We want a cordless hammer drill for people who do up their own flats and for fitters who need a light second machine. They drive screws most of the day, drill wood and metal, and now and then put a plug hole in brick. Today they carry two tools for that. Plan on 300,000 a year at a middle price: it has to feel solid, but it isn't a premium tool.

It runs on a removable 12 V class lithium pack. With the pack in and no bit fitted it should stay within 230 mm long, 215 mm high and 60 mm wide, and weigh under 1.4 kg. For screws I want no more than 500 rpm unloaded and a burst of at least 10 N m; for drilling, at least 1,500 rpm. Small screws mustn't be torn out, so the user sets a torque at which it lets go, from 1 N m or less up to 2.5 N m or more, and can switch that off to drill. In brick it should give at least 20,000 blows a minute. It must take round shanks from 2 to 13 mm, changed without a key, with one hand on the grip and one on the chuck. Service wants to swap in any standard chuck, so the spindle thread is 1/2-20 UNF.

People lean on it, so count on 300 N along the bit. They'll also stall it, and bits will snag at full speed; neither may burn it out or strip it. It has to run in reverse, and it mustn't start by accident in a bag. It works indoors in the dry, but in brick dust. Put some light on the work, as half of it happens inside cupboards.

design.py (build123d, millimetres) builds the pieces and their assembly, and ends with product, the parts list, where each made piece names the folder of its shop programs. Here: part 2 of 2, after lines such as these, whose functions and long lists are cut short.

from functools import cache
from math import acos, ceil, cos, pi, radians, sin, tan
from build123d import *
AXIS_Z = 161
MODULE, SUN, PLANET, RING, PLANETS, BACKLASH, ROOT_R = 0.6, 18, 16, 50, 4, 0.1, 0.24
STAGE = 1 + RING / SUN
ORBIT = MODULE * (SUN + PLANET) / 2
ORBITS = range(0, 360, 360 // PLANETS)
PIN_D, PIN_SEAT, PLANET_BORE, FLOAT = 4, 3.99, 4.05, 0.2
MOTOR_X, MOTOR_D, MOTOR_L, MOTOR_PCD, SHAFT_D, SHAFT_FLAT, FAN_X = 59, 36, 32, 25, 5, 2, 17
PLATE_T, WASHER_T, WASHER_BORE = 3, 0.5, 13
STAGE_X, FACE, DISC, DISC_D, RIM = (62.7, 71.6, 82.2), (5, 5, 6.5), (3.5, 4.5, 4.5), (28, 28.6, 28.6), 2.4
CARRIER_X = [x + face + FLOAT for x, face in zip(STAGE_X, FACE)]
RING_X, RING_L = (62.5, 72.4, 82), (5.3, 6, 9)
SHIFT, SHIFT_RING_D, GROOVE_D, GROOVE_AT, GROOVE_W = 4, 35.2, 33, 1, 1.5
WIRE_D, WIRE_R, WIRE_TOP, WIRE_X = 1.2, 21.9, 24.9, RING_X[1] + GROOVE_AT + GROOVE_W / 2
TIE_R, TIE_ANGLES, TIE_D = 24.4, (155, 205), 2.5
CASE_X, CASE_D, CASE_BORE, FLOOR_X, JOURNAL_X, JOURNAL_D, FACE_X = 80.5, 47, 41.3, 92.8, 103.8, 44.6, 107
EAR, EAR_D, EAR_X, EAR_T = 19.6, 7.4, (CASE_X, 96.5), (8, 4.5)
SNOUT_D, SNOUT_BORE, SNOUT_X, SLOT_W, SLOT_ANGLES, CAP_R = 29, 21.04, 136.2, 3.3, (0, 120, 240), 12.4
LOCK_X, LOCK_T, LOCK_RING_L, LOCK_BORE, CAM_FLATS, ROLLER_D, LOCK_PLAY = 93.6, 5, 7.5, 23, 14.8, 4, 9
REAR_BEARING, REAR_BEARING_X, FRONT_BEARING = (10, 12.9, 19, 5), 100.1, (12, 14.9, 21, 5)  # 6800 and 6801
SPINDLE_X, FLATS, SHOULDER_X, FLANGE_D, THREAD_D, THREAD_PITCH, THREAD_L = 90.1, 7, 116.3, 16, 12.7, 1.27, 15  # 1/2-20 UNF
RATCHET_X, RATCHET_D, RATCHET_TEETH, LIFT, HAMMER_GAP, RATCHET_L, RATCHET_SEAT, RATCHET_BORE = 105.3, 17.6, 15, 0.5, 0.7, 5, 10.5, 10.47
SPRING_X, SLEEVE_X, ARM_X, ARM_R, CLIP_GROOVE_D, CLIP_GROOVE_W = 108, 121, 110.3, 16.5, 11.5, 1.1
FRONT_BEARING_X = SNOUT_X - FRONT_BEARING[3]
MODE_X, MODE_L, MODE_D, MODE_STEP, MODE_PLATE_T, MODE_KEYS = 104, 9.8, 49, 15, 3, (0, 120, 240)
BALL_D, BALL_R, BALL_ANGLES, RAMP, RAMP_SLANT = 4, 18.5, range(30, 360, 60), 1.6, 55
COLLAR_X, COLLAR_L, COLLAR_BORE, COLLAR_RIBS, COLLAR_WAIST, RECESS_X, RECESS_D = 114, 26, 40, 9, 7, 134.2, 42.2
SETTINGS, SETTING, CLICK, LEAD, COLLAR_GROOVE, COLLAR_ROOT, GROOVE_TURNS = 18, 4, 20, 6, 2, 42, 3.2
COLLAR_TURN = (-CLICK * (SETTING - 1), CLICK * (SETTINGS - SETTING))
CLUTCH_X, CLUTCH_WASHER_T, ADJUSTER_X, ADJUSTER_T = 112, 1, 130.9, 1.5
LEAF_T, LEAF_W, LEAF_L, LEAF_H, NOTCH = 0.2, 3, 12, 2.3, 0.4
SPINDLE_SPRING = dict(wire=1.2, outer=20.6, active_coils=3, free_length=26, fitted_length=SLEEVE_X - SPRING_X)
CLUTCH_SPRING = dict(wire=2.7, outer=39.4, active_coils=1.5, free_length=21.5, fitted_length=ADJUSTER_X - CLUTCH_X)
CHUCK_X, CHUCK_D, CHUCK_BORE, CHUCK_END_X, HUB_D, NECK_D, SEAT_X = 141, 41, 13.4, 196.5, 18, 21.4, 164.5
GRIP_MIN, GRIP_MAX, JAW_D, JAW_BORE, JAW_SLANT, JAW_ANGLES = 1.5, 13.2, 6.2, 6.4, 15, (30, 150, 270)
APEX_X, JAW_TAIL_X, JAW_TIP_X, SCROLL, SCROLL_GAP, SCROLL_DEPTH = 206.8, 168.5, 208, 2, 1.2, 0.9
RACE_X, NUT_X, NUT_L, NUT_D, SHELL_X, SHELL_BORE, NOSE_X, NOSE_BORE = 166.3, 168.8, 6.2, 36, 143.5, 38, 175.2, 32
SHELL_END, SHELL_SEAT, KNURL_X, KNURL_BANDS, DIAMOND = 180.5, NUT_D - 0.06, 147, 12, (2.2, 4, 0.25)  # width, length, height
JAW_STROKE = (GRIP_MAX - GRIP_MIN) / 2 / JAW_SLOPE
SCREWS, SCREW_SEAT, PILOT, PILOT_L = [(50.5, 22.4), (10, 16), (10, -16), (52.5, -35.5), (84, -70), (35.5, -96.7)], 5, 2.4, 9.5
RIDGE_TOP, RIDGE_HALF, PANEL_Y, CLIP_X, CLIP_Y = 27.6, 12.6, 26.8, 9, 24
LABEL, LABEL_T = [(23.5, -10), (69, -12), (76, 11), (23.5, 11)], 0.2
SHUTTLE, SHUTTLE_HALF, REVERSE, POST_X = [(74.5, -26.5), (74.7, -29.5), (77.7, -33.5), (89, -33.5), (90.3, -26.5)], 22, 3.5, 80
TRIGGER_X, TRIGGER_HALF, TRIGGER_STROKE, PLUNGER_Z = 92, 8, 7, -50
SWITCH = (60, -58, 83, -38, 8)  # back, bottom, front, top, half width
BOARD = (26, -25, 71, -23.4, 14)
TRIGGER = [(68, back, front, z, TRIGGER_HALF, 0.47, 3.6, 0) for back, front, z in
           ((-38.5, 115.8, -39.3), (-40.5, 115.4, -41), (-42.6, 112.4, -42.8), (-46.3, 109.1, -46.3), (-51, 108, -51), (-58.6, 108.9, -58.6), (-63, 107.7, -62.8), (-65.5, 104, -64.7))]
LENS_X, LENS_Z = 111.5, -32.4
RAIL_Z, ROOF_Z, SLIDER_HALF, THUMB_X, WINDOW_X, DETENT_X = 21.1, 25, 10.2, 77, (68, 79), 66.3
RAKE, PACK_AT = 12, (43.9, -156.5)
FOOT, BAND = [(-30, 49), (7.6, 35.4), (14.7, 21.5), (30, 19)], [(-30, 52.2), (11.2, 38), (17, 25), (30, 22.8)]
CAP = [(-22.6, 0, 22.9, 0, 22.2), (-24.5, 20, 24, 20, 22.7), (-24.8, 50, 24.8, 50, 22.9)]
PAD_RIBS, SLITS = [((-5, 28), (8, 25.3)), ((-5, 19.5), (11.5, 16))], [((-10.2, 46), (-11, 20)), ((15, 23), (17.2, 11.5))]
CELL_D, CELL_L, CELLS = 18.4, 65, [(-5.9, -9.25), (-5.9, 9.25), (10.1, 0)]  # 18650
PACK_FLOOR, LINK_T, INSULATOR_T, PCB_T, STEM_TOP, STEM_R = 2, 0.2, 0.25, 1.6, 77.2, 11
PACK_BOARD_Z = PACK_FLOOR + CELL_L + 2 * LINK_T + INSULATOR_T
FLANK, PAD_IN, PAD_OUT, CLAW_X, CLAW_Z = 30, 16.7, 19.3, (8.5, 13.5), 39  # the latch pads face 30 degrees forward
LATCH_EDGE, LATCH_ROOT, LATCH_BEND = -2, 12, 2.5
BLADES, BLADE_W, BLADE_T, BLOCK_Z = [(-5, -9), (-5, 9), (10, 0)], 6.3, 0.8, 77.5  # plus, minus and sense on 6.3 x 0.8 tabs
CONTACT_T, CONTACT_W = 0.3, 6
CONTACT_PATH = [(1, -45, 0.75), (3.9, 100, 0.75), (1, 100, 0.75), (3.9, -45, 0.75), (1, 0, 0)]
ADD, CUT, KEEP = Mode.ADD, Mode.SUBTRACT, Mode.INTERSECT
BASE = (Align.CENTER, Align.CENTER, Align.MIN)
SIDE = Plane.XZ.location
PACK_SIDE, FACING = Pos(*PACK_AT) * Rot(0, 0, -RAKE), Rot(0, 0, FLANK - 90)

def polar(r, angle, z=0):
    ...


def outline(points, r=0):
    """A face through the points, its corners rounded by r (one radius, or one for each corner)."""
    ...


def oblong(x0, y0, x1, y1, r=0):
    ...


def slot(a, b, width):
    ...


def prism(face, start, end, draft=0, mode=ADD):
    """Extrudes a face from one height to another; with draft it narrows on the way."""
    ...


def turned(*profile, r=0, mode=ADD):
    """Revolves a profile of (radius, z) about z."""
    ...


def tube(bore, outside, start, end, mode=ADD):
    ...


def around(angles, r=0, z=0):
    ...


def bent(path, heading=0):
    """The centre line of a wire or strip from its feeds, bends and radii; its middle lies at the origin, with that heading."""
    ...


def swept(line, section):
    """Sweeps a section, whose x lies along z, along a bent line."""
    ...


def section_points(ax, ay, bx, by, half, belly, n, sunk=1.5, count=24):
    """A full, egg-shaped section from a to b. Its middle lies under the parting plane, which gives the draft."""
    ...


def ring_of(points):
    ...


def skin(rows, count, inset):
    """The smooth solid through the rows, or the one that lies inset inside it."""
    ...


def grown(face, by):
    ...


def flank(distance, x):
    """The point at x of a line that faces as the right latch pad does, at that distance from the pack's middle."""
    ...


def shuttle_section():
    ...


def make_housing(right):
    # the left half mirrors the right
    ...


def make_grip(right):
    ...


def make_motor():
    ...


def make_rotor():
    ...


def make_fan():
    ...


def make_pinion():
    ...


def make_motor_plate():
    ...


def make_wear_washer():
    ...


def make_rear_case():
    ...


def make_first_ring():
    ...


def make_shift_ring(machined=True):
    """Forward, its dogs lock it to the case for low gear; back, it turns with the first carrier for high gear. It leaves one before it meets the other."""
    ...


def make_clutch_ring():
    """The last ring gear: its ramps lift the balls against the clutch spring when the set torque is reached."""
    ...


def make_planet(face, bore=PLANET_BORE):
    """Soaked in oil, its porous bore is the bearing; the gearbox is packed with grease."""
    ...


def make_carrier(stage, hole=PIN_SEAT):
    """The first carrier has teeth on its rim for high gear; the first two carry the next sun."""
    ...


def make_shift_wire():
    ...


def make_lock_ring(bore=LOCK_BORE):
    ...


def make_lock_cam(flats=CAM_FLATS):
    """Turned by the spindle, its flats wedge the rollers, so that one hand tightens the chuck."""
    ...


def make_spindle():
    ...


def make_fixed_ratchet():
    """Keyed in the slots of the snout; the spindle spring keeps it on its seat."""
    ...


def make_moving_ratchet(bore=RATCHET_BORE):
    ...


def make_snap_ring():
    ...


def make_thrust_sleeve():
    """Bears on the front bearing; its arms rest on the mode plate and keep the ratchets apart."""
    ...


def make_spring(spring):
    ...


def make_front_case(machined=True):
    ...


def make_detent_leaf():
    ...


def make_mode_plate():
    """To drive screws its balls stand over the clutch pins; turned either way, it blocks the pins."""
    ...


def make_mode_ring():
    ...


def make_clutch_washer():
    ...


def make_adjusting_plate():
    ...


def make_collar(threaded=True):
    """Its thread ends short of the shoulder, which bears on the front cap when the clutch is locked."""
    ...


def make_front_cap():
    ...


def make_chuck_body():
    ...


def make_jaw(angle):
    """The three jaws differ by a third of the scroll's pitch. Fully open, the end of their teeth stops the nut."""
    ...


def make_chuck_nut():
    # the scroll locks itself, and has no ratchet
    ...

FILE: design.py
def make_chuck_sleeve(stock=0):
    at, out, seat = (lambda x: x - SHELL_X), CHUCK_D / 2 - DIAMOND[2], SHELL_SEAT / 2 - stock
    wide, long, high = DIAMOND
    diamond = lambda size, r: Wire.make_polygon([(r, y * size * wide / 2, z * size * long / 2) for y, z in ((1, 0), (0, 1), (-1, 0), (0, -1))])
    pad = Solid.make_loft([diamond(0.97, out - 0.05), diamond(0.62, out + high)], True)
    band = [Rot(0, 0, row * wide / 2 / out * 180 / pi) * Pos(0, 0, at(KNURL_X) + long * k / 2) for row in range(-3, 4) for k in range(2 - row % 2, 12, 2)]
    with BuildPart() as p:
        with BuildSketch(Plane.XZ):
            with BuildLine():
                edge = Polyline((17.5, at(SHELL_END)), (NOSE_BORE / 2 + 0.1, at(SHELL_END)), (NOSE_BORE / 2, at(NUT_X + NUT_L)), (seat - stock / 3, at(NUT_X + NUT_L)), (seat, at(NUT_X)),
                                (SHELL_BORE / 2 - 0.25, at(NUT_X) - 1.3), (SHELL_BORE / 2, 0), (out, 0), (out, at(KNURL_X) + 6 * long + 0.5))
                RadiusArc(edge @ 1, edge @ 0, -17)
            make_face()
        revolve(axis=Axis.Z)
        with around(range(0, 360, 360 // KNURL_BANDS)), Locations(*band):
            add(pad)
    return p.part


NOSE = [(NOSE_BORE / 2 - 0.06, NOSE_X), (NOSE_BORE / 2 - 0.06, SHELL_END + 0.5), (16.8, SHELL_END + 0.5), (12.9, 191.2), (12, 192.2)]


def make_chuck_nose():
    with BuildPart() as p:
        turned(*[(r, x - NOSE_X) for r, x in [*NOSE, (NECK_D / 2 - 0.02, NOSE[-1][1]), (NECK_D / 2 - 0.02, SHELL_END), (12.2, NOSE_X)]])
    return p.part


def make_chuck_cover():
    depth, step = JAW_TAIL_X - JAW_STROKE - CHUCK_X - 0.7, SHELL_X - CHUCK_X - 0.2
    with BuildPart() as p:
        turned((HUB_D / 2 - 0.05, 0), (11, 0), (11.1, depth - 2), (17.1, depth - 2), (17.2, 0), (CHUCK_D / 2 - 0.3, 0), (CHUCK_D / 2, 0.4), (CHUCK_D / 2, step),
               (SHELL_BORE / 2 - 0.1, step), (SHELL_BORE / 2 - 0.15, depth), (HUB_D / 2 - 0.05, depth))
    return p.part


def make_label():
    with BuildPart() as p:
        prism(outline(LABEL, 0.5), 0, LABEL_T)
    return p.part


# Controls

def make_trigger():
    with BuildPart() as p:
        add(skin(TRIGGER, 16, 0))
        split(bisect_by=Plane.YZ.offset(TRIGGER_X))
        extrude(Plane.YZ.offset(TRIGGER_X) * oblong(-63, -6.2, -40.8, 6.2, 1.5), 12.3, dir=(1, 0, 0), taper=2, mode=CUT)
        extrude(Plane.YZ.offset(TRIGGER_X) * oblong(-43.8, -4.3, -40.85, 4.3, 1), 17, dir=(1, 0, 0), taper=1.5, mode=CUT)
        with Locations(Pos(TRIGGER_X + 4, PLUNGER_Z) * Rot(0, 90, 0)):
            Cone(3.9, 4.1, 9, align=BASE)
            Cylinder(2.49, 8, align=BASE, mode=CUT)  # on the switch's 5 mm plunger
        fin = outline([(TRIGGER_X, -39.5), (97.2, -39.5), (97.2, -37), (94, -34.7), (TRIGGER_X, -34.5), (89.3, -34.6), (89.3, -37.6), (TRIGGER_X, -37.7)])
        prism(fin, -1, 1)  # keeps the trigger in the housing, and meets the shuttle's lug in the middle position
    return p.part


def make_switch():
    x0, y0, x1, y1, half = SWITCH
    with BuildPart() as p:
        prism(oblong(x0, y0, x1, y1), -half, half)
        with Locations(Pos(x1, PLUNGER_Z) * Rot(0, -90, 0)):
            Cylinder(2.55, 3, align=BASE, mode=CUT)
            with Locations((0, 0, 2)):
                Box(7.1, 7.1, TRIGGER_STROKE + 6, align=BASE, mode=CUT)
        prism(oblong(POST_X - 2.05, y1 - 4, POST_X + 2.05, y1), -REVERSE - 2, REVERSE + 2, mode=CUT)
    return p.part


def make_switch_plunger():
    with BuildPart() as p:
        Box(7, 7, 6, align=(Align.CENTER, Align.CENTER, Align.MAX))
        end = TRIGGER_X + 12 - SWITCH[2] + 2
        turned((0, 0), (2.5, 0), (2.5, end - 4), (2.62, end - 4), (2.5, end - 3), (2.5, end), (0, end))  # its barb holds the trigger
    return p.part


def make_switch_post():
    with BuildPart() as p:
        Box(4, 4, 3.95, align=(Align.CENTER, Align.CENTER, Align.MAX))
        Box(3, 3, 8, align=BASE)
    return p.part


def make_shuttle():
    top, bottom = SHUTTLE[0][1], SHUTTLE[2][1]
    with BuildPart() as p:
        extrude(SIDE * shuttle_section(), SHUTTLE_HALF, both=True)
        chamfer([e for f in p.faces().filter_by(Axis.Y) for e in f.edges() if e.center().Z < top - 0.1], 0.6)
        stop = SHUTTLE_HALF / 2 - REVERSE
        prism(oblong(SHUTTLE[0][0] - 1.2, -stop, SHUTTLE[-1][0] + 1.2, stop), top, top - 2)
        prism(oblong(84.5, -1, 89, 1), bottom + 1, bottom - 3.5, 1)
        for way in (-1, 1):
            prism(oblong(77.2, way * 0.8, 88.2, way * (SHUTTLE_HALF - 2), 1), top, bottom + 1.8, 8, CUT)
        prism(oblong(POST_X - 3.4, -3, POST_X + 3, 3), bottom + 1.8, top, 1)
        prism(oblong(POST_X - 1.62, -1.62, POST_X + 1.62, 1.62), top, bottom, 0.6, CUT)
    return p.part


def make_slider():
    under, top = RAIL_Z + 0.05, ROOF_Z - 0.2
    with BuildPart() as p:
        prism(oblong(DETENT_X - 7.3, -SLIDER_HALF, CASE_X - 0.3, SLIDER_HALF, 1), under, top, 1)
        prism(oblong(WINDOW_X[0] + SHIFT + 0.05, -5.5, WINDOW_X[1] - 0.05, 5.5, 0.8), top, RIDGE_TOP - 0.5)
        prism(oblong(THUMB_X - 1.3, -5.2, THUMB_X + 1.3, 5.2, 0.8), RIDGE_TOP - 0.5, RIDGE_TOP + 2, 8)
        prism(oblong(DETENT_X - LEAF_L / 2 - 0.2, 6, DETENT_X + LEAF_L / 2 + 0.2, 6.2 + LEAF_W), top, ROOF_Z + NOTCH - LEAF_H, mode=CUT)
        prism(oblong(WIRE_X - WIRE_D / 2, -8.6, WIRE_X + WIRE_D / 2, 8.6), under, top - 1, mode=CUT)  # holds the shift wire upright, without play
        prism(oblong(WIRE_X - WIRE_D / 2, -3.8, WIRE_X + WIRE_D / 2, 3.8), under, WIRE_TOP + 0.7, mode=CUT)
        prism(oblong(THUMB_X - 1.4, -4, THUMB_X + 0.8, 4), under, top + 0.4, 1, CUT)
    return p.part

def make_lens():
    with BuildPart() as p:
        with BuildSketch(Plane.XZ):
            with BuildLine():
                edge = Polyline((-9.8, 4.2), (-9.9, 0), (9.9, 0), (9.8, 4.2))
                ThreePointArc(edge @ 1, (0, 8.6), edge @ 0)
            make_face()
        extrude(amount=3, both=True)
        prism(oblong(-10.1, -2.55, 10.1, 2.55), 0, 9, 0.7, KEEP)
        prism(oblong(-8, -3.5, 8, 3.5), 0, 1.5)
        tube(0, 3.1, 0, 5.3, CUT)
        for way in (-1, 1):
            prism(oblong(way * 3, -1.1, way * 7.5, 1.1, 0.5), 0, 4, 2, CUT)
    return p.part


# Electrics

# Holes for wires: x and y on the board
POWER_HOLE, SIGNAL_HOLE, BRIDGES = 2.15, 0.8, (-8, 0, 8)
PHASE_PADS, POWER_PADS, PACK_PADS = [(8, y) for y in BRIDGES], [(20.2, 0), (-14, 10.7)], [(5.3, -10.2), (5.3, 10.2)]
HALL_PADS, SWITCH_PADS, LED_PADS = ([(x + 1.8 * k, y) for k in range(count)] for x, y, count in ((-20.3, -12, 5), (-8.2, -12, 5), (4, 12, 2)))
SENSE_PAD, TAP_PADS = (-18.5, 11.5), [(-13, 0), (8, -3.5)]


def make_board(face, power, signal=()):
    with BuildPart() as p:
        prism(face, 0, PCB_T)
        for places, d in ((power, POWER_HOLE), (signal, SIGNAL_HOLE)):
            for place in places:
                with Locations(place):
                    Hole(d / 2)
    return p.part


def make_control_board():
    half = (BOARD[2] - BOARD[0]) / 2
    return make_board(oblong(-half, -BOARD[4], half, BOARD[4], 1), PHASE_PADS + POWER_PADS, [*HALL_PADS, *SWITCH_PADS, *LED_PADS, SENSE_PAD])


def make_terminal_block():
    with BuildPart() as p:
        prism(oblong(-14, -11.3, 18, 11.3, 1), 1.5, 0)
        prism(oblong(-14, -13, 18, 13, 1), 1.5, 4)
        for x, y in BLADES:
            prism(oblong(x - 2.23, y - BLADE_T / 2 + 0.02, x + 2.23, y + BLADE_T / 2 - 0.02), 0, 4, mode=CUT)
        prism(oblong(-12, -6.5, 5.5, 6.5, 1), 4, 2, 2, CUT)
    return p.part


def make_blade():
    """A battery terminal; its barbs hold it in the block."""
    side = [(2.2, -6.5), (BLADE_W / 2, -5.3), (BLADE_W / 2, 0), (2.2, 0), (2.2, 1.5), (2.45, 1.5), (2.2, 3), (2.2, 8.5)]
    with BuildPart() as p:
        prism(outline(side + [(-x, y) for x, y in side[::-1]]), 0, BLADE_T)
        with Locations((0, 6.3)):
            Hole(0.9)
    return p.part


# Pack

def round_cells(r):
    """The outline at r round the middles of the three cells."""
    with BuildSketch() as s:
        Polygon(*CELLS[::-1], align=None)
        offset(amount=r)
    return s.face()


def make_pack_case():
    ceiling = STEM_TOP - 1.2
    with BuildPart() as p:
        prism(round_cells(STEM_R), PACK_FLOOR, STEM_TOP, 0.5)
        prism(round_cells(STEM_R - 1.1), PACK_FLOOR, ceiling, 0.5, CUT)
        for x, y in BLADES:
            prism(oblong(x - BLADE_W / 2 - 0.4, y - 0.8, x + BLADE_W / 2 + 0.4, y + 0.8), ceiling, STEM_TOP, mode=CUT)
        for x, y in ((-9, -15), (-9, 15), (16, 0)):  # hold the board and cells down
            prism(oblong(x - 0.6, y - 1.5, x + 0.6, y + 1.5), ceiling, PACK_BOARD_Z + PCB_T + 0.05, 1)
    return p.part


def cap_hollow(more=0):
    corners = [(-21, -20.5), flank(PAD_IN, -2.1), (2 * PAD_IN, 0)]
    corners += [(x, -y) for x, y in corners[1::-1]]
    return grown(outline(corners, (14.5, 8, 12.1, 8, 14.5)), 1 + more)


def latch_slit():
    # frees the latch along the crease of its dish
    face = outline([(LATCH_EDGE - 0.5, LATCH_ROOT), (LATCH_EDGE + 0.5, LATCH_ROOT), (LATCH_EDGE + 0.9, 50), (LATCH_EDGE - 0.9, 50)])
    return Solid.extrude(Pos(0.7, -19) * SIDE * face, (-1.5, -5.5, 0))


def make_pack_cap():
    across = lambda points, r=0, mode=ADD: extrude(FACING * SIDE * outline(points, r), 20, both=True, mode=mode)
    with BuildPart() as p:
        add(SIDE * Solid.make_loft([ring_of(list(section_points(*row, 0.43, 2.4, 0))) for row in CAP]))
        fillet(p.faces().sort_by(Axis.Z)[0].edges(), 2)
        extrude(SIDE * Pos(0, -0.2) * outline([*FOOT, (30, -5), (-30, -5)], (0, 2, 2, 0, 0, 0)), 30, both=True, mode=KEEP)
        with BuildPart(mode=CUT):  # dishes for finger and thumb, with their ribs left standing
            across([(PAD_OUT, 55), (PAD_OUT, 9), (23, 3), (30, 3), (30, 55)], (0, 8, 0, 0, 0))
            with BuildPart(mode=CUT):
                for a, b in PAD_RIBS:
                    extrude(SIDE * Pos(0, 0, 12) * slot(a, b, 5), 13, taper=8)
                across([(0, 0), (PAD_OUT + 2, 0), (PAD_OUT + 2, 55), (0, 55)], mode=KEEP)
            add(latch_slit())
            mirror(about=Plane.XZ)
        with BuildPart():  # claws
            across([(PAD_IN, 24), (PAD_OUT - 0.1, 24), (PAD_OUT - 0.1, CLAW_Z + 0.1), (PAD_OUT + 0.8, CLAW_Z + 0.1), (PAD_OUT + 0.8, CLAW_Z + 0.7), (PAD_OUT - 0.5, CLAW_Z + 4.5), (PAD_IN, CLAW_Z + 4.5)])
            prism(oblong(CLAW_X[0], -30, CLAW_X[1], 0), 0, 60, mode=KEEP)
            mirror(about=Plane.XZ)
        prism(cap_hollow(), PACK_FLOOR + 57.3, PACK_FLOOR, 1, CUT)
        for a, b in SLITS:
            extrude(SIDE * slot(a, b, 2), 30, both=True, mode=CUT)
        for way in (-1, 1):  # label recess
            extrude(SIDE * outline([(-26, 20), (-23.4, 23), (-23.4, 33), (-26, 38)]), 20, dir=(0, way, 0), taper=-1, mode=CUT)
    return p.part


def make_cell_link():
    with BuildPart() as p:
        prism(slot((-9.25, 0), (9.25, 0), 7), 0, LINK_T)
    return p.part


def make_cell_tab():
    """Leads from a cell's end to where the wire is soldered."""
    with BuildPart() as p:
        prism(outline([(-3.5, -3.5), (5, -3.5), (12.4, -1.1), (12.4, 1.1), (5, 3.5), (-3.5, 3.5)], (3, 0, 0.5, 0.5, 0, 3)), 0, LINK_T)
    return p.part


def make_insulator():
    with BuildPart() as p:
        prism(round_cells(9.1), 0, INSULATOR_T)
        for places, d in ((PACK_PADS, 2.8), (TAP_PADS, 1.5)):
            with Locations(*places):
                Hole(d / 2)
    return p.part


def make_pack_board():
    return make_board(round_cells(9), PACK_PADS, TAP_PADS)


def make_pack_contact():
    with BuildPart() as p:
        swept(bent(CONTACT_PATH), oblong(-CONTACT_W / 2, -CONTACT_T / 2, CONTACT_W / 2, CONTACT_T / 2))
    return p.part


# Standard parts, drawn simply

def make_round(*profile):
    with BuildPart() as p:
        turned(*profile)
    return p.part


def make_ring(bore, outside, length):
    return make_round((bore / 2, 0), (outside / 2, 0), (outside / 2, length), (bore / 2, length))


def make_led():
    with BuildPart() as p:
        turned((0, 0), (1.9, 0), (1.9, 1), (1.5, 1), (1.5, 5.16), (0, 5.16), r=(0, 0, 0, 0, 1.4, 0))
        for x in (-1.25, 1.25):
            prism(oblong(x - 0.25, -0.25, x + 0.25, 0.25), -4, 0)
    return p.part


def make_pin(length):
    r = PIN_D / 2
    return make_round((0, 0), (r - 0.4, 0), (r, 0.4), (r, length - 0.4), (r - 0.4, length), (0, length))


def make_screw(d, length, head, high, point=0.4):
    with BuildPart() as p:
        turned((0, -length), (d / 2 - min(point, 1), -length), (d / 2, point - length), (d / 2, 0), (head / 2, 0), (head / 2, high), (0, high), r=(0, 0, 0, 0, 0, high * 0.45, 0))
        prism(outline([polar(d * (0.45 if k % 2 else 0.33), 30 * k) for k in range(12)]), high, high * 0.35, mode=CUT)
    return p.part


if __name__ == "__main__":
    TOOL = Pos(0, 0, AXIS_Z)
    PACK = TOOL * Pos(PACK_AT[0], 0, PACK_AT[1]) * Rot(0, RAKE, 0)
    FLIP = Rot(180, 0, 0)
    on_axis = lambda x, angle=0, r=0: TOOL * Plane((x, 0, 0), x_dir=(0, 0, 1), z_dir=(1, 0, 0)).location * Rot(0, 0, angle) * Pos(r, 0, 0)
    leaf_at = lambda x, angle, r: on_axis(x, angle, r + NOTCH - LEAF_T) * Rot(0, 0, -90)
    mesh = lambda angle: Rot(0, 0, 180 / PLANET * (angle % 180 == 0))
    ears = [(x + t, way * EAR, AXIS_Z + up * EAR) for x, t, up in zip(EAR_X, EAR_T, (1, -1)) for way in (-1, 1)]
    rollers = [on_axis(LOCK_X, a - LOCK_PLAY, (LOCK_BORE - ROLLER_D - 0.1) / 2) for a in ORBITS]
    cells_z = PACK_FLOOR + LINK_T
    planet, output_planet, leaf, washer, blade, contact, link = make_planet(FACE[0]), make_planet(FACE[2]), make_detent_leaf(), make_wear_washer(), make_blade(), make_pack_contact(), make_cell_link()
    short_pin, long_pin, clutch_pin, roller, ball = make_pin(8), make_pin(10), make_pin(12), make_pin(LOCK_T), Sphere(BALL_D / 2)
    housing_screw, case_screw = make_screw(2.9, 13, 5.5, 2.4, 2.3), make_screw(2.9, 16, 5.5, 2.4, 2.3)
    cap_screw, tie_screw, tab = make_screw(2, 8, 4, 1.6), make_screw(TIE_D, 8, 5, 2.1), make_cell_tab()
    tab_at = lambda cell, pad, z: PACK * Plane((*cell, z), x_dir=Vector(pad) - Vector(cell)).location
    motor_screw = make_round((0, -6), (1.5, -6), (1.5, -1.86), (3.36, 0), (0, 0))
    cell = make_round((0, 0), (CELL_D / 2, 0), (CELL_D / 2, CELL_L - 1.2), (3.3, CELL_L - 1.2), (3.3, CELL_L), (0, CELL_L))
    insert = make_round((1.5, -4), (2, -4), (2, 0), (1.5, 0))

    assembly = Compound(children=[
        TOOL * SIDE * make_housing(False),  # Left housing
        TOOL * SIDE * make_grip(False),  # Left grip
        TOOL * SIDE * make_housing(True),  # Right housing
        TOOL * SIDE * make_grip(True),  # Right grip
        TOOL * SIDE * Pos(0, 0, PANEL_Y - LABEL_T) * make_label(),  # Label
        *[TOOL * Pos(CLIP_X, way * CLIP_Y, 0) * Rot(-90 * way, 0, 0) * insert for way in (1, -1)],  # Insert
        *[TOOL * SIDE * Pos(x, y, SCREW_SEAT) * housing_screw for x, y in SCREWS],  # Housing screw
        *[Pos(ear) * Rot(0, 90, 0) * case_screw for ear in ears[:2]],  # Upper case screw
        *[Pos(ear) * Rot(0, 90, 0) * housing_screw for ear in ears[2:]],  # Lower case screw
        on_axis(MOTOR_X) * make_motor(),  # Motor
        on_axis(MOTOR_X) * make_rotor(),  # Rotor
        on_axis(FAN_X) * make_fan(),  # Fan
        on_axis(STAGE_X[0]) * make_pinion(),  # Pinion
        on_axis(MOTOR_X) * make_motor_plate(),  # Motor plate
        *[on_axis(MOTOR_X + PLATE_T - 0.1, a, MOTOR_PCD / 2) * motor_screw for a in (0, 180)],  # Motor screw
        *[on_axis(x - WASHER_T) * washer for x in RING_X[::2]],  # Wear washer
        on_axis(MOTOR_X) * make_rear_case(),  # Rear case
        *[on_axis(CASE_X - 3, a, TIE_R) * FLIP * tie_screw for a in TIE_ANGLES],  # Gearbox screw
        on_axis(RING_X[0]) * make_first_ring(),  # First ring
        on_axis(RING_X[1]) * make_shift_ring(),  # Shift ring
        on_axis(RING_X[2]) * make_clutch_ring(),  # Clutch ring
        *[on_axis(x, a, ORBIT) * mesh(a) * planet for x in STAGE_X[:2] for a in ORBITS],  # Planet
        *[on_axis(STAGE_X[2], a, ORBIT) * mesh(a) * output_planet for a in ORBITS],  # Output planet
        on_axis(CARRIER_X[0]) * make_carrier(0),  # First carrier
        on_axis(CARRIER_X[1]) * make_carrier(1),  # Second carrier
        on_axis(CARRIER_X[2]) * make_carrier(2),  # Output carrier
        *[on_axis(x + 0.4, a, ORBIT) * short_pin for x in STAGE_X[:2] for a in ORBITS],  # Planet pin
        *[on_axis(STAGE_X[2] + 1.1, a, ORBIT) * long_pin for a in ORBITS],  # Output pin
        on_axis(WIRE_X, 0, WIRE_TOP) * make_shift_wire(),  # Shift wire
        TOOL * make_slider(),  # Speed slider
        TOOL * Pos(DETENT_X, 6.1 + LEAF_W / 2, ROOF_Z + NOTCH - LEAF_T) * SIDE * leaf,  # Detent leaf
        leaf_at(JOURNAL_X + 0.1 + LEAF_W / 2, 60, JOURNAL_D / 2 + 0.15) * leaf,  # Detent leaf
        leaf_at(RECESS_X + 0.15 + LEAF_W / 2, 0, RECESS_D / 2) * leaf,  # Detent leaf
        on_axis(CASE_X) * make_front_case(),  # Front case
        on_axis(LOCK_X) * make_lock_ring(),  # Lock ring
        on_axis(LOCK_X, -LOCK_PLAY) * make_lock_cam(),  # Lock cam
        *[at * roller for at in rollers],  # Lock roller
        on_axis(REAR_BEARING_X) * make_ring(REAR_BEARING[0], REAR_BEARING[1], 5),  # Rear bearing inner
        on_axis(REAR_BEARING_X) * make_ring(REAR_BEARING[1] + 0.1, REAR_BEARING[2], 5),  # Rear bearing outer
        on_axis(FRONT_BEARING_X) * make_ring(FRONT_BEARING[0], FRONT_BEARING[1], 5),  # Front bearing inner
        on_axis(FRONT_BEARING_X) * make_ring(FRONT_BEARING[1] + 0.1, FRONT_BEARING[2], 5),  # Front bearing outer
        on_axis(SPINDLE_X, -LOCK_PLAY) * make_spindle(),  # Spindle
        on_axis(FRONT_BEARING_X - 1.05) * make_snap_ring(),  # Snap ring
        on_axis(RATCHET_X) * make_fixed_ratchet(),  # Fixed ratchet
        on_axis(SHOULDER_X, -6) * FLIP * make_moving_ratchet(),  # Moving ratchet
        on_axis(ARM_X) * make_thrust_sleeve(),  # Thrust sleeve
        on_axis(SPRING_X) * make_spring(SPINDLE_SPRING),  # Spindle spring
        *[on_axis(RING_X[2] + RING_L[2] + BALL_D / 2, a, BALL_R) * ball for a in BALL_ANGLES],  # Rear ball
        *[on_axis(FACE_X - 12, a, BALL_R) * clutch_pin for a in BALL_ANGLES],  # Clutch pin
        *[on_axis(FACE_X + BALL_D / 2, a, BALL_R) * ball for a in BALL_ANGLES],  # Front ball
        on_axis(FACE_X + 0.1) * make_mode_plate(),  # Mode plate
        on_axis(MODE_X) * make_mode_ring(),  # Mode ring
        on_axis(CLUTCH_X - CLUTCH_WASHER_T) * make_clutch_washer(),  # Clutch washer
        on_axis(CLUTCH_X) * make_spring(CLUTCH_SPRING),  # Clutch spring
        on_axis(ADJUSTER_X) * make_adjusting_plate(),  # Adjusting plate
        on_axis(COLLAR_X) * make_collar(),  # Clutch collar
        on_axis(RECESS_X + 0.1) * make_front_cap(),  # Front cap
        *[on_axis(SNOUT_X + 1.5, a + 60, CAP_R) * cap_screw for a in SLOT_ANGLES],  # Cap screw
        on_axis(CHUCK_X) * make_chuck_body(),  # Chuck body
        on_axis(JAW_TAIL_X, JAW_ANGLES[0]) * make_jaw(JAW_ANGLES[0]),  # First jaw
        on_axis(JAW_TAIL_X, JAW_ANGLES[1]) * make_jaw(JAW_ANGLES[1]),  # Second jaw
        on_axis(JAW_TAIL_X, JAW_ANGLES[2]) * make_jaw(JAW_ANGLES[2]),  # Third jaw
        on_axis(RACE_X) * make_ring(29, 35.5, NUT_X - RACE_X),  # Thrust cage
        on_axis(NUT_X) * make_chuck_nut(),  # Chuck nut
        on_axis(SHELL_X, 15) * make_chuck_sleeve(),  # Chuck sleeve
        on_axis(NOSE_X) * make_chuck_nose(),  # Chuck nose
        on_axis(CHUCK_X) * make_chuck_cover(),  # Chuck cover
        on_axis(SEAT_X) * make_screw(5, 20, 8.5, 3.5),  # Chuck screw
        TOOL * SIDE * make_switch(),  # Switch
        TOOL * Pos(SWITCH[2] - 2, 0, PLUNGER_Z) * Rot(0, 90, 0) * make_switch_plunger(),  # Switch plunger
        TOOL * Pos(POST_X, 0, SWITCH[3]) * make_switch_post(),  # Switch post
        TOOL * SIDE * make_trigger(),  # Trigger
        TOOL * make_shuttle(),  # Shuttle
        TOOL * Pos(LENS_X, 0, LENS_Z) * Plane.YZ.location * make_lens(),  # Lens
        TOOL * Pos(LENS_X - 1, 0, LENS_Z) * Plane.YZ.location * make_led(),  # LED
        TOOL * Pos((BOARD[0] + BOARD[2]) / 2, 0, BOARD[1]) * make_control_board(),  # Control board
        PACK * Pos(0, 0, BLOCK_Z) * make_terminal_block(),  # Terminal block
        *[PACK * Pos(x, y + BLADE_T / 2, BLOCK_Z) * SIDE * blade for x, y in BLADES],  # Blade
        PACK * make_pack_case(),  # Pack case
        PACK * make_pack_cap(),  # Pack cap

        PACK * Pos(*CELLS[0], cells_z) * cell,  # Cell
        *[PACK * Pos(*at, cells_z + CELL_L) * FLIP * cell for at in CELLS[1:]],  # Cell
        PACK * Pos(CELLS[0][0], 0, PACK_FLOOR) * Rot(0, 0, 90) * link,  # Cell link
        PACK * Pos((Vector(CELLS[0]) + Vector(CELLS[2])) / 2) * Pos(0, 0, cells_z + CELL_L) * Rot(0, 0, 30) * link,  # Cell link
        tab_at(CELLS[2], PACK_PADS[0], PACK_FLOOR) * tab,  # Cell tab
        tab_at(CELLS[1], PACK_PADS[1], cells_z + CELL_L) * tab,  # Cell tab
        PACK * Pos(0, 0, PACK_BOARD_Z - INSULATOR_T) * make_insulator(),  # Insulator
        PACK * Pos(0, 0, PACK_BOARD_Z) * make_pack_board(),  # Pack board
        *[PACK * Pos(x, y, PACK_BOARD_Z + PCB_T + CONTACT_T / 2) * Plane.YZ.location * contact for x, y in BLADES],  # Pack contact
    ])

    def made(name, material, finish, **more):
        return {name: {"folder": name.lower().replace(" ", "_"), "material": material, "finish": finish, **more}}

    def each(names, material, finish, **more):
        return {k: v for name in names for k, v in made(name, material, finish, **more).items()}

    copies = lambda name, last, first=1: [f"{name}-{k}" for k in range(first, last + 1)]
    one = lambda *names: [f"{name}-1" for name in names]
    point = lambda place: list(place.position)
    X, BACK, RIGHT, UP = [1, 0, 0], [-1, 0, 0], [0, -1, 0], [0, 0, 1]
    GRIP_UP, GRIP_DOWN = ([way * sin(radians(RAKE)), 0, way * cos(radians(RAKE))] for way in (1, -1))
    JAWS, CARRIERS = ("First jaw", "Second jaw", "Third jaw"), ("First carrier", "Second carrier", "Output carrier")
    planets = [copies("Planet", 4), copies("Planet", 8, 5), copies("Output planet", 4)]
    pins = [copies("Planet pin", 4), copies("Planet pin", 8, 5), copies("Output pin", 4)]
    suns = one("Pinion", *CARRIERS[:2])
    jaw_way = lambda angle: list(Plane(on_axis(APEX_X, angle) * Rot(0, 180 - JAW_SLANT, 0)).z_dir)
    hinge = lambda name, on, x, **more: {"name": name, "type": "hinge", "on": on, "moves": name, "at": point(on_axis(x)), "axis": X, **more}
    slide = lambda name, on, at, axis, low, high, **more: {"name": name, "type": "slide", "on": on, "moves": name, "at": at, "axis": axis, "range": [low, high], **more}
    put = lambda what, way, travel, **more: {"put": what, "from": way, "travel": travel, **more}
    thread = lambda male, d, pitch, start, end: {"male": male, "d": d, "pitch": pitch, "from": [0, 0, start], "to": [0, 0, end]}
    tool = lambda x, y, z: [x, y, AXIS_Z + z]
    on_board = lambda pad, top=False: tool((BOARD[0] + BOARD[2]) / 2 + pad[0], pad[1], BOARD[3 if top else 1])
    on_motor = lambda x, y: tool(x, y, -(MOTOR_D ** 2 / 4 - y * y) ** 0.5)
    in_grip = lambda x, y, z: point(PACK * Pos(x, y, z))
    plus, minus, sense = (in_grip(x, y, BLOCK_Z + 8.5) for x, y in BLADES)

    def wire(d, colour, *places, body="frame"):
        ways = [list((Vector(b) - Vector(a)).normalized()) for a, b in zip(places[:1] + places, places[1:] + places[-1:])]
        return {"d": d, "finish": f"{colour} rubber", "through": [[body, at, way] for at, way in zip(places, ways)]}

    OPEN = JAW_STROKE / SCROLL * 360
    SWITCH_NAME, MOTOR_NAME = "variable-speed trigger switch 12 V 25 A with return spring and reversing detent", "brushless motor 10.8 V 200 W 24300 rpm with Hall sensors and a knurled tail"

    product = {
        "name": "Cordless hammer drill",
        "yearly": 300000,
        "pieces": {
            **each(("Left housing", "Right housing"), "PA6-GF30", "#d3281e plastic"),
            **each(("Left grip", "Right grip"), "TPE", "black rubber"),
            **each(("Trigger", "Shuttle", "Mode ring", "Chuck cover", "Fan", "Terminal block"), "PA6-GF30", "black plastic"),
            **each(("Rear case", "Motor plate"), "PA6-GF30", "#d8d2b8 plastic"),
            **made("Clutch collar", "PA6-GF30", "#505250 plastic"),
            **made("Speed slider", "acetal (POM)", "black plastic"),
            **made("Lens", "PC", "clear"),
            **made("Label", "PET", "#d5d5da plastic"),
            **made("Insulator", "PET", "white plastic"),
            **made("Front case", "aluminium A380", "#85888a paint"),
            **made("Front cap", "zinc", "zinc"),
            **each(("Pinion", "Planet", "Output planet", "First ring", "Shift ring", "Clutch ring", *CARRIERS, "Lock ring", "Lock cam", "Fixed ratchet", "Moving ratchet",
                    "Thrust sleeve", "Mode plate"), "sintered steel", "steel"),
            **each(("Wear washer", "Spindle spring", "Clutch spring"), "spring steel", "steel"),
            **each(("Detent leaf", "Shift wire"), "spring steel", "steel", flexible=True),
            **each(("Adjusting plate", "Clutch washer"), "steel DC01", "steel"),
            **made("Spindle", "alloy steel 42CrMo4", "steel", threads=[thread(True, THREAD_D, THREAD_PITCH, CHUCK_X + 2 - SPINDLE_X, CHUCK_X + THREAD_L - SPINDLE_X)]),
            **made("Chuck body", "alloy steel 42CrMo4", "steel", threads=[thread(False, THREAD_D, THREAD_PITCH, 0, THREAD_L + 2)]),
            **each((*JAWS, "Chuck nut"), "alloy steel 42CrMo4", "steel"),
            **made("Chuck sleeve", "zinc", "#242426 paint"),
            **made("Chuck nose", "free-cutting steel 11SMnPb30", "nickel"),
            **each(("Control board", "Pack board"), "FR4", "green plastic"),
            **made("Blade", "brass C260", "tin"),
            **made("Pack contact", "phosphor bronze", "tin", flexible=True),
            **each(("Cell link", "Cell tab"), "steel DC01", "nickel"),
            **made("Pack case", "PC-ABS V0", "#b01e18 plastic"),
            **made("Pack cap", "PC-ABS V0", "black plastic"),
            "Motor": {"bought": MOTOR_NAME, "finish": "steel", "grams": 170,
                      "threads": [{**thread(False, 3, 0.5, 0, -5), "from": [x, 0, 0], "to": [x, 0, -5]} for x in (-MOTOR_PCD / 2, MOTOR_PCD / 2)]},
            "Rotor": {"bought": MOTOR_NAME, "finish": "steel", "grams": 8},
            **{name: {"bought": SWITCH_NAME, "finish": "black plastic", "grams": g} for name, g in (("Switch", 16), ("Switch plunger", 1), ("Switch post", 1))},
            **{f"{end} bearing {ring}": {"bought": f"BEARING {size}"} for end, size in (("Rear", 6800), ("Front", 6801)) for ring in ("inner", "outer")},
            "Thrust cage": {"bought": "thrust ball cage 29 x 35.5 x 2.5", "finish": "steel", "grams": 5},
            "Chuck screw": {"bought": "left-hand chuck screw M5 x 20", "finish": "blackened steel", "material": "steel", "threads": [thread(True, 5, 0.8, 0, -20)]},
            "Snap ring": {"bought": "snap ring SW 12 for shafts, a spring clip", "finish": "blackened steel", "material": "spring steel", "flexible": True},
            "Housing screw": {"bought": "TAPPING 2.9x13", "finish": "blackened steel"},
            "Cell": {"bought": "lithium-ion cell 18650, 3.6 V 2 Ah 25 A, in a sleeved, nickel-plated steel can", "finish": "steel", "material": "steel", "grams": 44},
            "Lock roller": {"bought": "bearing roller 4 x 5", "finish": "steel", "material": "steel"},
            **{name: {"bought": f"hardened dowel pin ISO 8734, 4 m6 x {length}", "finish": "steel", "material": "bearing steel 100Cr6"}
               for name, length in (("Planet pin", 8), ("Output pin", 10), ("Clutch pin", 12))},
            **{name: {"bought": size} for name, size in (  # the metric screws come with a locking patch
                ("Upper case screw", "TAPPING 2.9x16"), ("Lower case screw", "TAPPING 2.9x13"), ("Motor screw", "ISO10642 M3x6"), ("Gearbox screw", "ISO7045 M2.5x8"),
                ("Cap screw", "ISO7045 M2x8"), ("Insert", "INSERT M3x4"), ("Rear ball", "BALL 4"), ("Front ball", "BALL 4"), ("LED", "LED 3"))},
        },
        "bodies": {
            "frame": one("Left housing"),
            "motor": one("Rotor", "Fan", "Pinion"),
            "carrier 1": one(CARRIERS[0]) + pins[0],
            "carrier 2": one(CARRIERS[1]) + pins[1],
            "carrier 3": one(CARRIERS[2]) + pins[2],
            "lock": one("Lock cam", "Rear bearing inner"),  # both turn with the spindle, which slides in them
            **{f"roller {k + 1}": [name] for k, name in enumerate(copies("Lock roller", 4))},
            **{f"planet {s + 1}{'abcd'[k]}": [name] for s, names in enumerate(planets) for k, name in enumerate(names)},
            "hammer": one("Thrust sleeve", "Front bearing outer"),
            "spindle": one("Spindle", "Front bearing inner", "Snap ring", "Moving ratchet", "Chuck body", "Chuck nose", "Chuck cover", "Chuck screw", "Thrust cage"),
            "chuck": one("Chuck sleeve", "Chuck nut"),
            **{name.lower(): one(name) for name in JAWS},
            "mode": one("Mode ring", "Mode plate") + copies("Front ball", 6),
            "collar": one("Clutch collar"),
            "preload": one("Adjusting plate"),
            "gear": one("Speed slider", "Shift wire", "Detent leaf"),
            "shift ring": one("Shift ring"),
            "trigger": one("Trigger", "Switch plunger"),
            "reverse": one("Shuttle", "Switch post"),
            "pack": one("Pack case", "Pack cap", "Pack board", "Insulator") + copies("Cell", 3) + copies("Cell link", 2) + copies("Cell tab", 2) + copies("Pack contact", 3),
        },
        "joins": [
            *[[f"{side} grip-1", f"{side} housing-1", "overmould"] for side in ("Left", "Right")],
            *[[*one(a, b), "glue"] for a, b in (("Label", "Right housing"), ("LED", "Lens"), ("Pinion", "Rotor"))],  # the shaft's flat carries the pinion's torque
            *[[*one(a, b), "press"] for a, b in (  # fan, chuck cover and chuck sleeve sit on knurls, the trigger on a barb
                ("Fan", "Rotor"), ("Rear bearing outer", "Front case"), ("Front bearing inner", "Spindle"), ("Moving ratchet", "Spindle"),
                ("Chuck nose", "Chuck body"), ("Chuck cover", "Chuck body"), ("Chuck nut", "Chuck sleeve"), ("Trigger", "Switch plunger"), ("Insert", "Left housing"))],
            ["Insert-2", "Right housing-1", "press"],  # both inserts are set hot, and melt their knurl in
            *[[pin, f"{carrier}-1", "press"] for carrier, names in zip(CARRIERS, pins) for pin in names],
            *[[name, "Terminal block-1", "press"] for name in copies("Blade", 3)],
            *[[name, "Pack board-1", "solder"] for name in copies("Pack contact", 3)],
            *[[f"Cell link-{k}", f"Cell-{n}", "weld"] for k, n in ((1, 1), (1, 2), (2, 1), (2, 3))],
            ["Cell tab-1", "Cell-3", "weld"], ["Cell tab-2", "Cell-2", "weld"],
            ["Pack case-1", "Pack cap-1", "weld"],  # by ultrasound
            ["Snap ring-1", "Spindle-1", "snap"],
        ],
        "joints": [
            hinge("motor", "frame", MOTOR_X),
            *[hinge(f"carrier {s + 1}", "frame", x) for s, x in enumerate(CARRIER_X)],
            *[{**hinge(f"planet {s + 1}{'abcd'[k]}", f"carrier {s + 1}", x), "at": point(on_axis(x, a, ORBIT))} for s, x in enumerate(STAGE_X) for k, a in enumerate(ORBITS)],
            # the rollers lie loose between the carrier's lugs, and wedge when the chuck is turned by hand
            *[{**hinge(f"roller {k + 1}", "carrier 3", LOCK_X, slack=True), "at": point(at)} for k, at in enumerate(rollers)],
            hinge("lock", "frame", LOCK_X),
            slide("hammer", "frame", point(on_axis(FRONT_BEARING_X)), X, -HAMMER_GAP - LIFT, 0, after={"mode": MODE_STEP}),
            hinge("spindle", "hammer", FRONT_BEARING_X),
            hinge("chuck", "spindle", NUT_X, range=[0, OPEN], holds_by=one("Chuck nut", "First jaw")),
            *[slide(name.lower(), "spindle", point(on_axis(APEX_X)), jaw_way(a), 0, JAW_STROKE / cos(radians(JAW_SLANT))) for name, a in zip(JAWS, JAW_ANGLES)],
            hinge("mode", "frame", MODE_X, range=[-MODE_STEP, MODE_STEP], holds_by=["Detent leaf-2", "Mode ring-1"]),
            hinge("collar", "frame", COLLAR_X, range=COLLAR_TURN, holds_by=["Detent leaf-3", "Clutch collar-1"]),
            slide("preload", "frame", point(on_axis(ADJUSTER_X)), X, *(-turn * LEAD / 360 for turn in COLLAR_TURN[::-1])),
            slide("gear", "frame", point(on_axis(WIRE_X, 0, ROOF_Z)), X, -SHIFT, 0, holds_by=["Detent leaf-1", "Left housing-1"]),
            slide("shift ring", "frame", point(on_axis(RING_X[1])), X, -SHIFT, 0),
            slide("reverse", "frame", [POST_X, 0, AXIS_Z - 30], [0, 1, 0], -REVERSE, REVERSE, holds_by=one("Switch post", "Switch")),
            slide("trigger", "frame", [TRIGGER_X, 0, AXIS_Z + PLUNGER_Z], BACK, 0, TRIGGER_STROKE, after={"reverse": REVERSE}),  # or the shuttle's other end
            slide("pack", "frame", point(PACK), GRIP_DOWN, 0, 60, comes_out=True, after={"right latch": LATCH_BEND, "left latch": LATCH_BEND},
                  holds_by=["right latch", "Right housing-1"]),
        ],
        "limbs": [{"name": name, "of": "Pack cap-1", "box": [[LATCH_EDGE, min(way * 4, way * 26), LATCH_ROOT], [16.25, max(way * 4, way * 26), 50]],
                   "at": point(PACK * Pos(9, way * 15.4, LATCH_ROOT)), "axis": list(Plane(PACK * Rot(0, 0, 90 - way * (90 + FLANK))).x_dir), "range": [0, LATCH_BEND]}
                  for name, way in (("right latch", -1), ("left latch", 1))],
        "couples": [
            # low gear; in high gear the shift ring turns with the first carrier, and the second stage as a block
            *[{"follows": f"carrier {s + 1}", "drive": drive, "ratio": 1 / STAGE, "between": [planets[s][0], suns[s]], "planet": True} for s, drive in enumerate(("motor", "carrier 1", "carrier 2"))],
            *[{"follows": f"planet {s + 1}{'abcd'[k]}", "drive": f"carrier {s + 1}", "ratio": -RING / PLANET, "between": [name, f"{ring}-1"], "planet": True}
              for s, ring in enumerate(("First ring", "Shift ring", "Clutch ring")) for k, name in enumerate(planets[s])],
            {"follows": "lock", "drive": "spindle", "ratio": 1, "between": one("Lock cam", "Spindle")},
            *[{"follows": name.lower(), "drive": "chuck", "ratio": SCROLL / 360 / cos(radians(JAW_SLANT)), "between": one(name, "Chuck nut")} for name in JAWS],
            {"follows": "preload", "drive": "collar", "ratio": -LEAD / 360, "starts": 2, "between": one("Adjusting plate", "Clutch collar")},
        ],
        "followers": [
            {"joint": "spindle", "between": one("Spindle", "Output carrier"), "pushed": True},  # by its flats, after the play of the spindle lock
            {"joint": "shift ring", "between": one("Shift ring", "Shift wire"), "pushed": True},
        ],
        "bends": [["Detent leaf-1", "Left housing-1"], ["Detent leaf-2", "Mode ring-1"], ["Detent leaf-3", "Clutch collar-1"]],
        "springs": [
            {"copy": "Spindle spring-1", "from": ["frame", point(on_axis(SPRING_X))], "to": ["hammer", point(on_axis(SLEEVE_X))]},
            {"copy": "Clutch spring-1", "from": ["frame", point(on_axis(CLUTCH_X))], "to": ["preload", point(on_axis(ADJUSTER_X))]},
        ],
        "cables": [
            wire(2.6, "red", in_grip(*PACK_PADS[0], cells_z), in_grip(*PACK_PADS[0], PACK_BOARD_Z), body="pack"),
            *[wire(d, colour, in_grip(*pad, PACK_BOARD_Z - INSULATOR_T), in_grip(*pad, PACK_BOARD_Z + PCB_T), body="pack")
              for d, colour, pad in ((2, "black", PACK_PADS[1]), (0.9, "grey", TAP_PADS[1]))],
            wire(0.9, "grey", in_grip(CELLS[0][0] - 3.5, 0, PACK_FLOOR + 0.5), in_grip(*TAP_PADS[0], 6), in_grip(*TAP_PADS[0], 20), in_grip(*TAP_PADS[0], PACK_BOARD_Z), body="pack"),
            wire(2.6, "red", plus, tool(60, -7, -65), tool(62.5, -4, SWITCH[1])),
            wire(2.6, "red", tool(69, 0, SWITCH[3]), on_board(POWER_PADS[0])),
            wire(2.6, "black", minus, tool(54.5, 7, -52), tool(58.4, 7, -37), tool(54, 8, -28.5), tool(39, 8.5, -28.5), on_board(POWER_PADS[1])),
            wire(1, "yellow", sense, tool(58, 2, -62), tool(55, 3, -50), tool(58.4, 3.5, -37), tool(54, 4, -28.5), tool(33, 6, -28), on_board(SENSE_PAD)),
            *[wire(2.6, colour, on_board(pad, True), on_motor(55, pad[1])) for pad, colour in zip(PHASE_PADS, ("blue", "yellow", "white"))],
            *[wire(1, "grey", on_board(pad, True), on_motor(on_board(pad)[0] + 5, -10)) for pad in HALL_PADS],
            *[wire(1, "grey", on_board(pad), tool(50, 1.2 * k - 10, -28), tool(58, 1.2 * k - 8, -30), tool(62, 1.2 * k - 6, SWITCH[3])) for k, pad in enumerate(SWITCH_PADS)],
            *[wire(0.9, colour, on_board(pad), tool(60, 7 + k, -30), tool(72, 7 + k, -34.3), tool(93, 7 + k, -34.3), tool(LENS_X - 5, 2.5 * k - 1.25, LENS_Z))
              for k, (pad, colour) in enumerate(zip(LED_PADS, ("black", "red")))],
        ],
        "order": [
            {"group": "gearbox", "steps": [
                {"put": one("Front case")},
                put(one("Rear bearing outer", "Rear bearing inner"), X, 40),
                put(one("Fixed ratchet"), X, 35),
                put(one("Spindle spring"), X, 35),
                put(["Detent leaf-2"], X, 35),
                put(one("Mode plate"), X, 35),
                put(one("Mode ring"), X, 35),
                put(copies("Front ball", 6), X, 35),
                put(one("Clutch washer"), X, 35),
                {"group": "spindle", "steps": [
                    {"put": one("Spindle")}, put(one("Front bearing inner", "Front bearing outer"), BACK, 50), put(one("Snap ring"), BACK, 50),
                    put(one("Thrust sleeve"), BACK, 50), put(one("Moving ratchet"), BACK, 30)]},
                put(["@spindle"], X, 50),
                put(one("Clutch spring"), X, 45),
                put(one("Adjusting plate"), X, 25),
                put(one("Clutch collar"), X, 42, lead=LEAD, at=point(on_axis(COLLAR_X))),
                {"group": "cap", "steps": [{"put": one("Front cap")}, put(["Detent leaf-3"], BACK, 6)]},
                put(["@cap"], X, 25),
                put(copies("Cap screw", 3), X, 25),
                put(copies("Clutch pin", 6), BACK, 30),
                put(copies("Rear ball", 6), BACK, 20),
                put(one("Lock ring"), BACK, 25),
                put(one("Lock cam"), BACK, 25),
                put(copies("Lock roller", 4), BACK, 25),
                *[step for s, name in enumerate(CARRIERS) for step in [{"group": name.lower(), "steps": [{"put": one(name)}, put(pins[s], BACK, 10)]}]],
                put(["@output carrier"], BACK, 25),
                put(one("Clutch ring"), BACK, 20),
                put(planets[2], BACK, 15),
                put(["Wear washer-2"], BACK, 10),
                put(one("Rear case"), BACK, 10),
                put(copies("Gearbox screw", 2), BACK, 30),
                put(["@second carrier"], BACK, 35),
                put(one("Shift ring"), BACK, 25),
                put(planets[1], BACK, 25),
                put(["@first carrier"], BACK, 25),
                put(one("First ring"), BACK, 15),
                put(planets[0], BACK, 15),
                put(["Wear washer-1"], BACK, 10),
                {"group": "motor", "steps": [
                    {"put": one("Motor", "Rotor")}, put(one("Fan"), BACK, 12), put(one("Motor plate"), X, 15), put(copies("Motor screw", 2), X, 15), put(one("Pinion"), X, 10)]},
                put(["@motor"], BACK, 15),
                put(one("Shift wire"), UP, 50),
                put(one("Speed slider"), UP, 15),
                put(["Detent leaf-1"], UP, 10),
                {"group": "chuck", "steps": [
                    {"put": one("Chuck body")},
                    put(one("Chuck screw"), X, 60),
                    *[put(one(name), jaw_way(a), 60) for name, a in zip(JAWS, JAW_ANGLES)],
                    put(one("Thrust cage"), X, 45),
                    {"group": "sleeve", "steps": [{"put": one("Chuck sleeve")}, put(one("Chuck nut"), BACK, 35)]},
                    put(["@sleeve"], X, 66, lead=SCROLL, at=point(on_axis(NUT_X))),
                    put(one("Chuck cover"), BACK, 10),
                    put(one("Chuck nose"), X, 35)]},
                put(["@chuck"], X, 20)]},  # screwed on
            {"group": "switch", "steps": [{"put": one("Switch", "Switch plunger", "Switch post")}, put(one("Trigger"), X, 20), put(one("Shuttle"), UP, 12)]},
            {"group": "light", "steps": [{"put": one("Lens")}, put(one("LED"), BACK, 10)]},
            {"group": "terminals", "steps": [{"put": one("Terminal block")}, put(copies("Blade", 3), GRIP_DOWN, 12)]},
            {"group": "right half", "steps": [{"put": one("Right housing")}, put(one("Right grip"), RIGHT, 30), put(["Insert-2"], RIGHT, 10), put(one("Label"), RIGHT, 5)]},
            {"group": "pack", "steps": [
                {"group": "pack board", "steps": [{"put": one("Pack board")}, put(copies("Pack contact", 3), GRIP_UP, 10)]},
                {"put": one("Pack case")},
                put(["@pack board"], GRIP_DOWN, 80),
                put(one("Insulator"), GRIP_DOWN, 70),
                {"group": "cells", "steps": [
                    {"put": ["Cell link-1"]}, put(["Cell-1"], GRIP_UP, 5), put(["Cell-2"], GRIP_UP, 70), put(["Cell link-2"], GRIP_UP, 5), put(["Cell-3"], GRIP_DOWN, 70),
                    put(["Cell tab-1"], GRIP_DOWN, 5), put(["Cell tab-2"], GRIP_UP, 5)]},
                put(["@cells"], GRIP_DOWN, 70),
                put(one("Pack cap"), GRIP_DOWN, 55)]},
            {"put": one("Left housing")},
            put(one("Left grip"), [0, 1, 0], 30),
            put(["Insert-1"], [0, 1, 0], 10),
            *[put([name], RIGHT, 60) for name in ("@gearbox", "@switch", "Control board-1", "@light", "@terminals", "@right half")],
            put(copies("Housing screw", 6), RIGHT, 40),
            put(copies("Upper case screw", 2) + copies("Lower case screw", 2), X, 130),
            put(["@pack"], GRIP_DOWN, 70),
        ],
        "show": [
            {"move": {"chuck": OPEN * 0.6}, "seconds": 1.2},
            {"move": {"chuck": 0, "collar": 120, "mode": MODE_STEP, "reverse": REVERSE}, "seconds": 1.2},
            {"move": {"trigger": TRIGGER_STROKE, "hammer": -HAMMER_GAP}, "light": True, "seconds": 0.5},
            {"move": {"motor": 720 * STAGE ** 3}, "seconds": 3, "steady": True},
        ],
        "stands": False,
        "spec": {"size": [208, 54, 191], "grams": 1200, "volts": 10.8, "watts": 200, "mates": [["Spindle-1", "1/2-20"]],
                 "loads": [{"on": "Chuck body-1", "newtons": 300, "way": BACK}, {"joint": "spindle", "newton_metres": 40}]},
    }
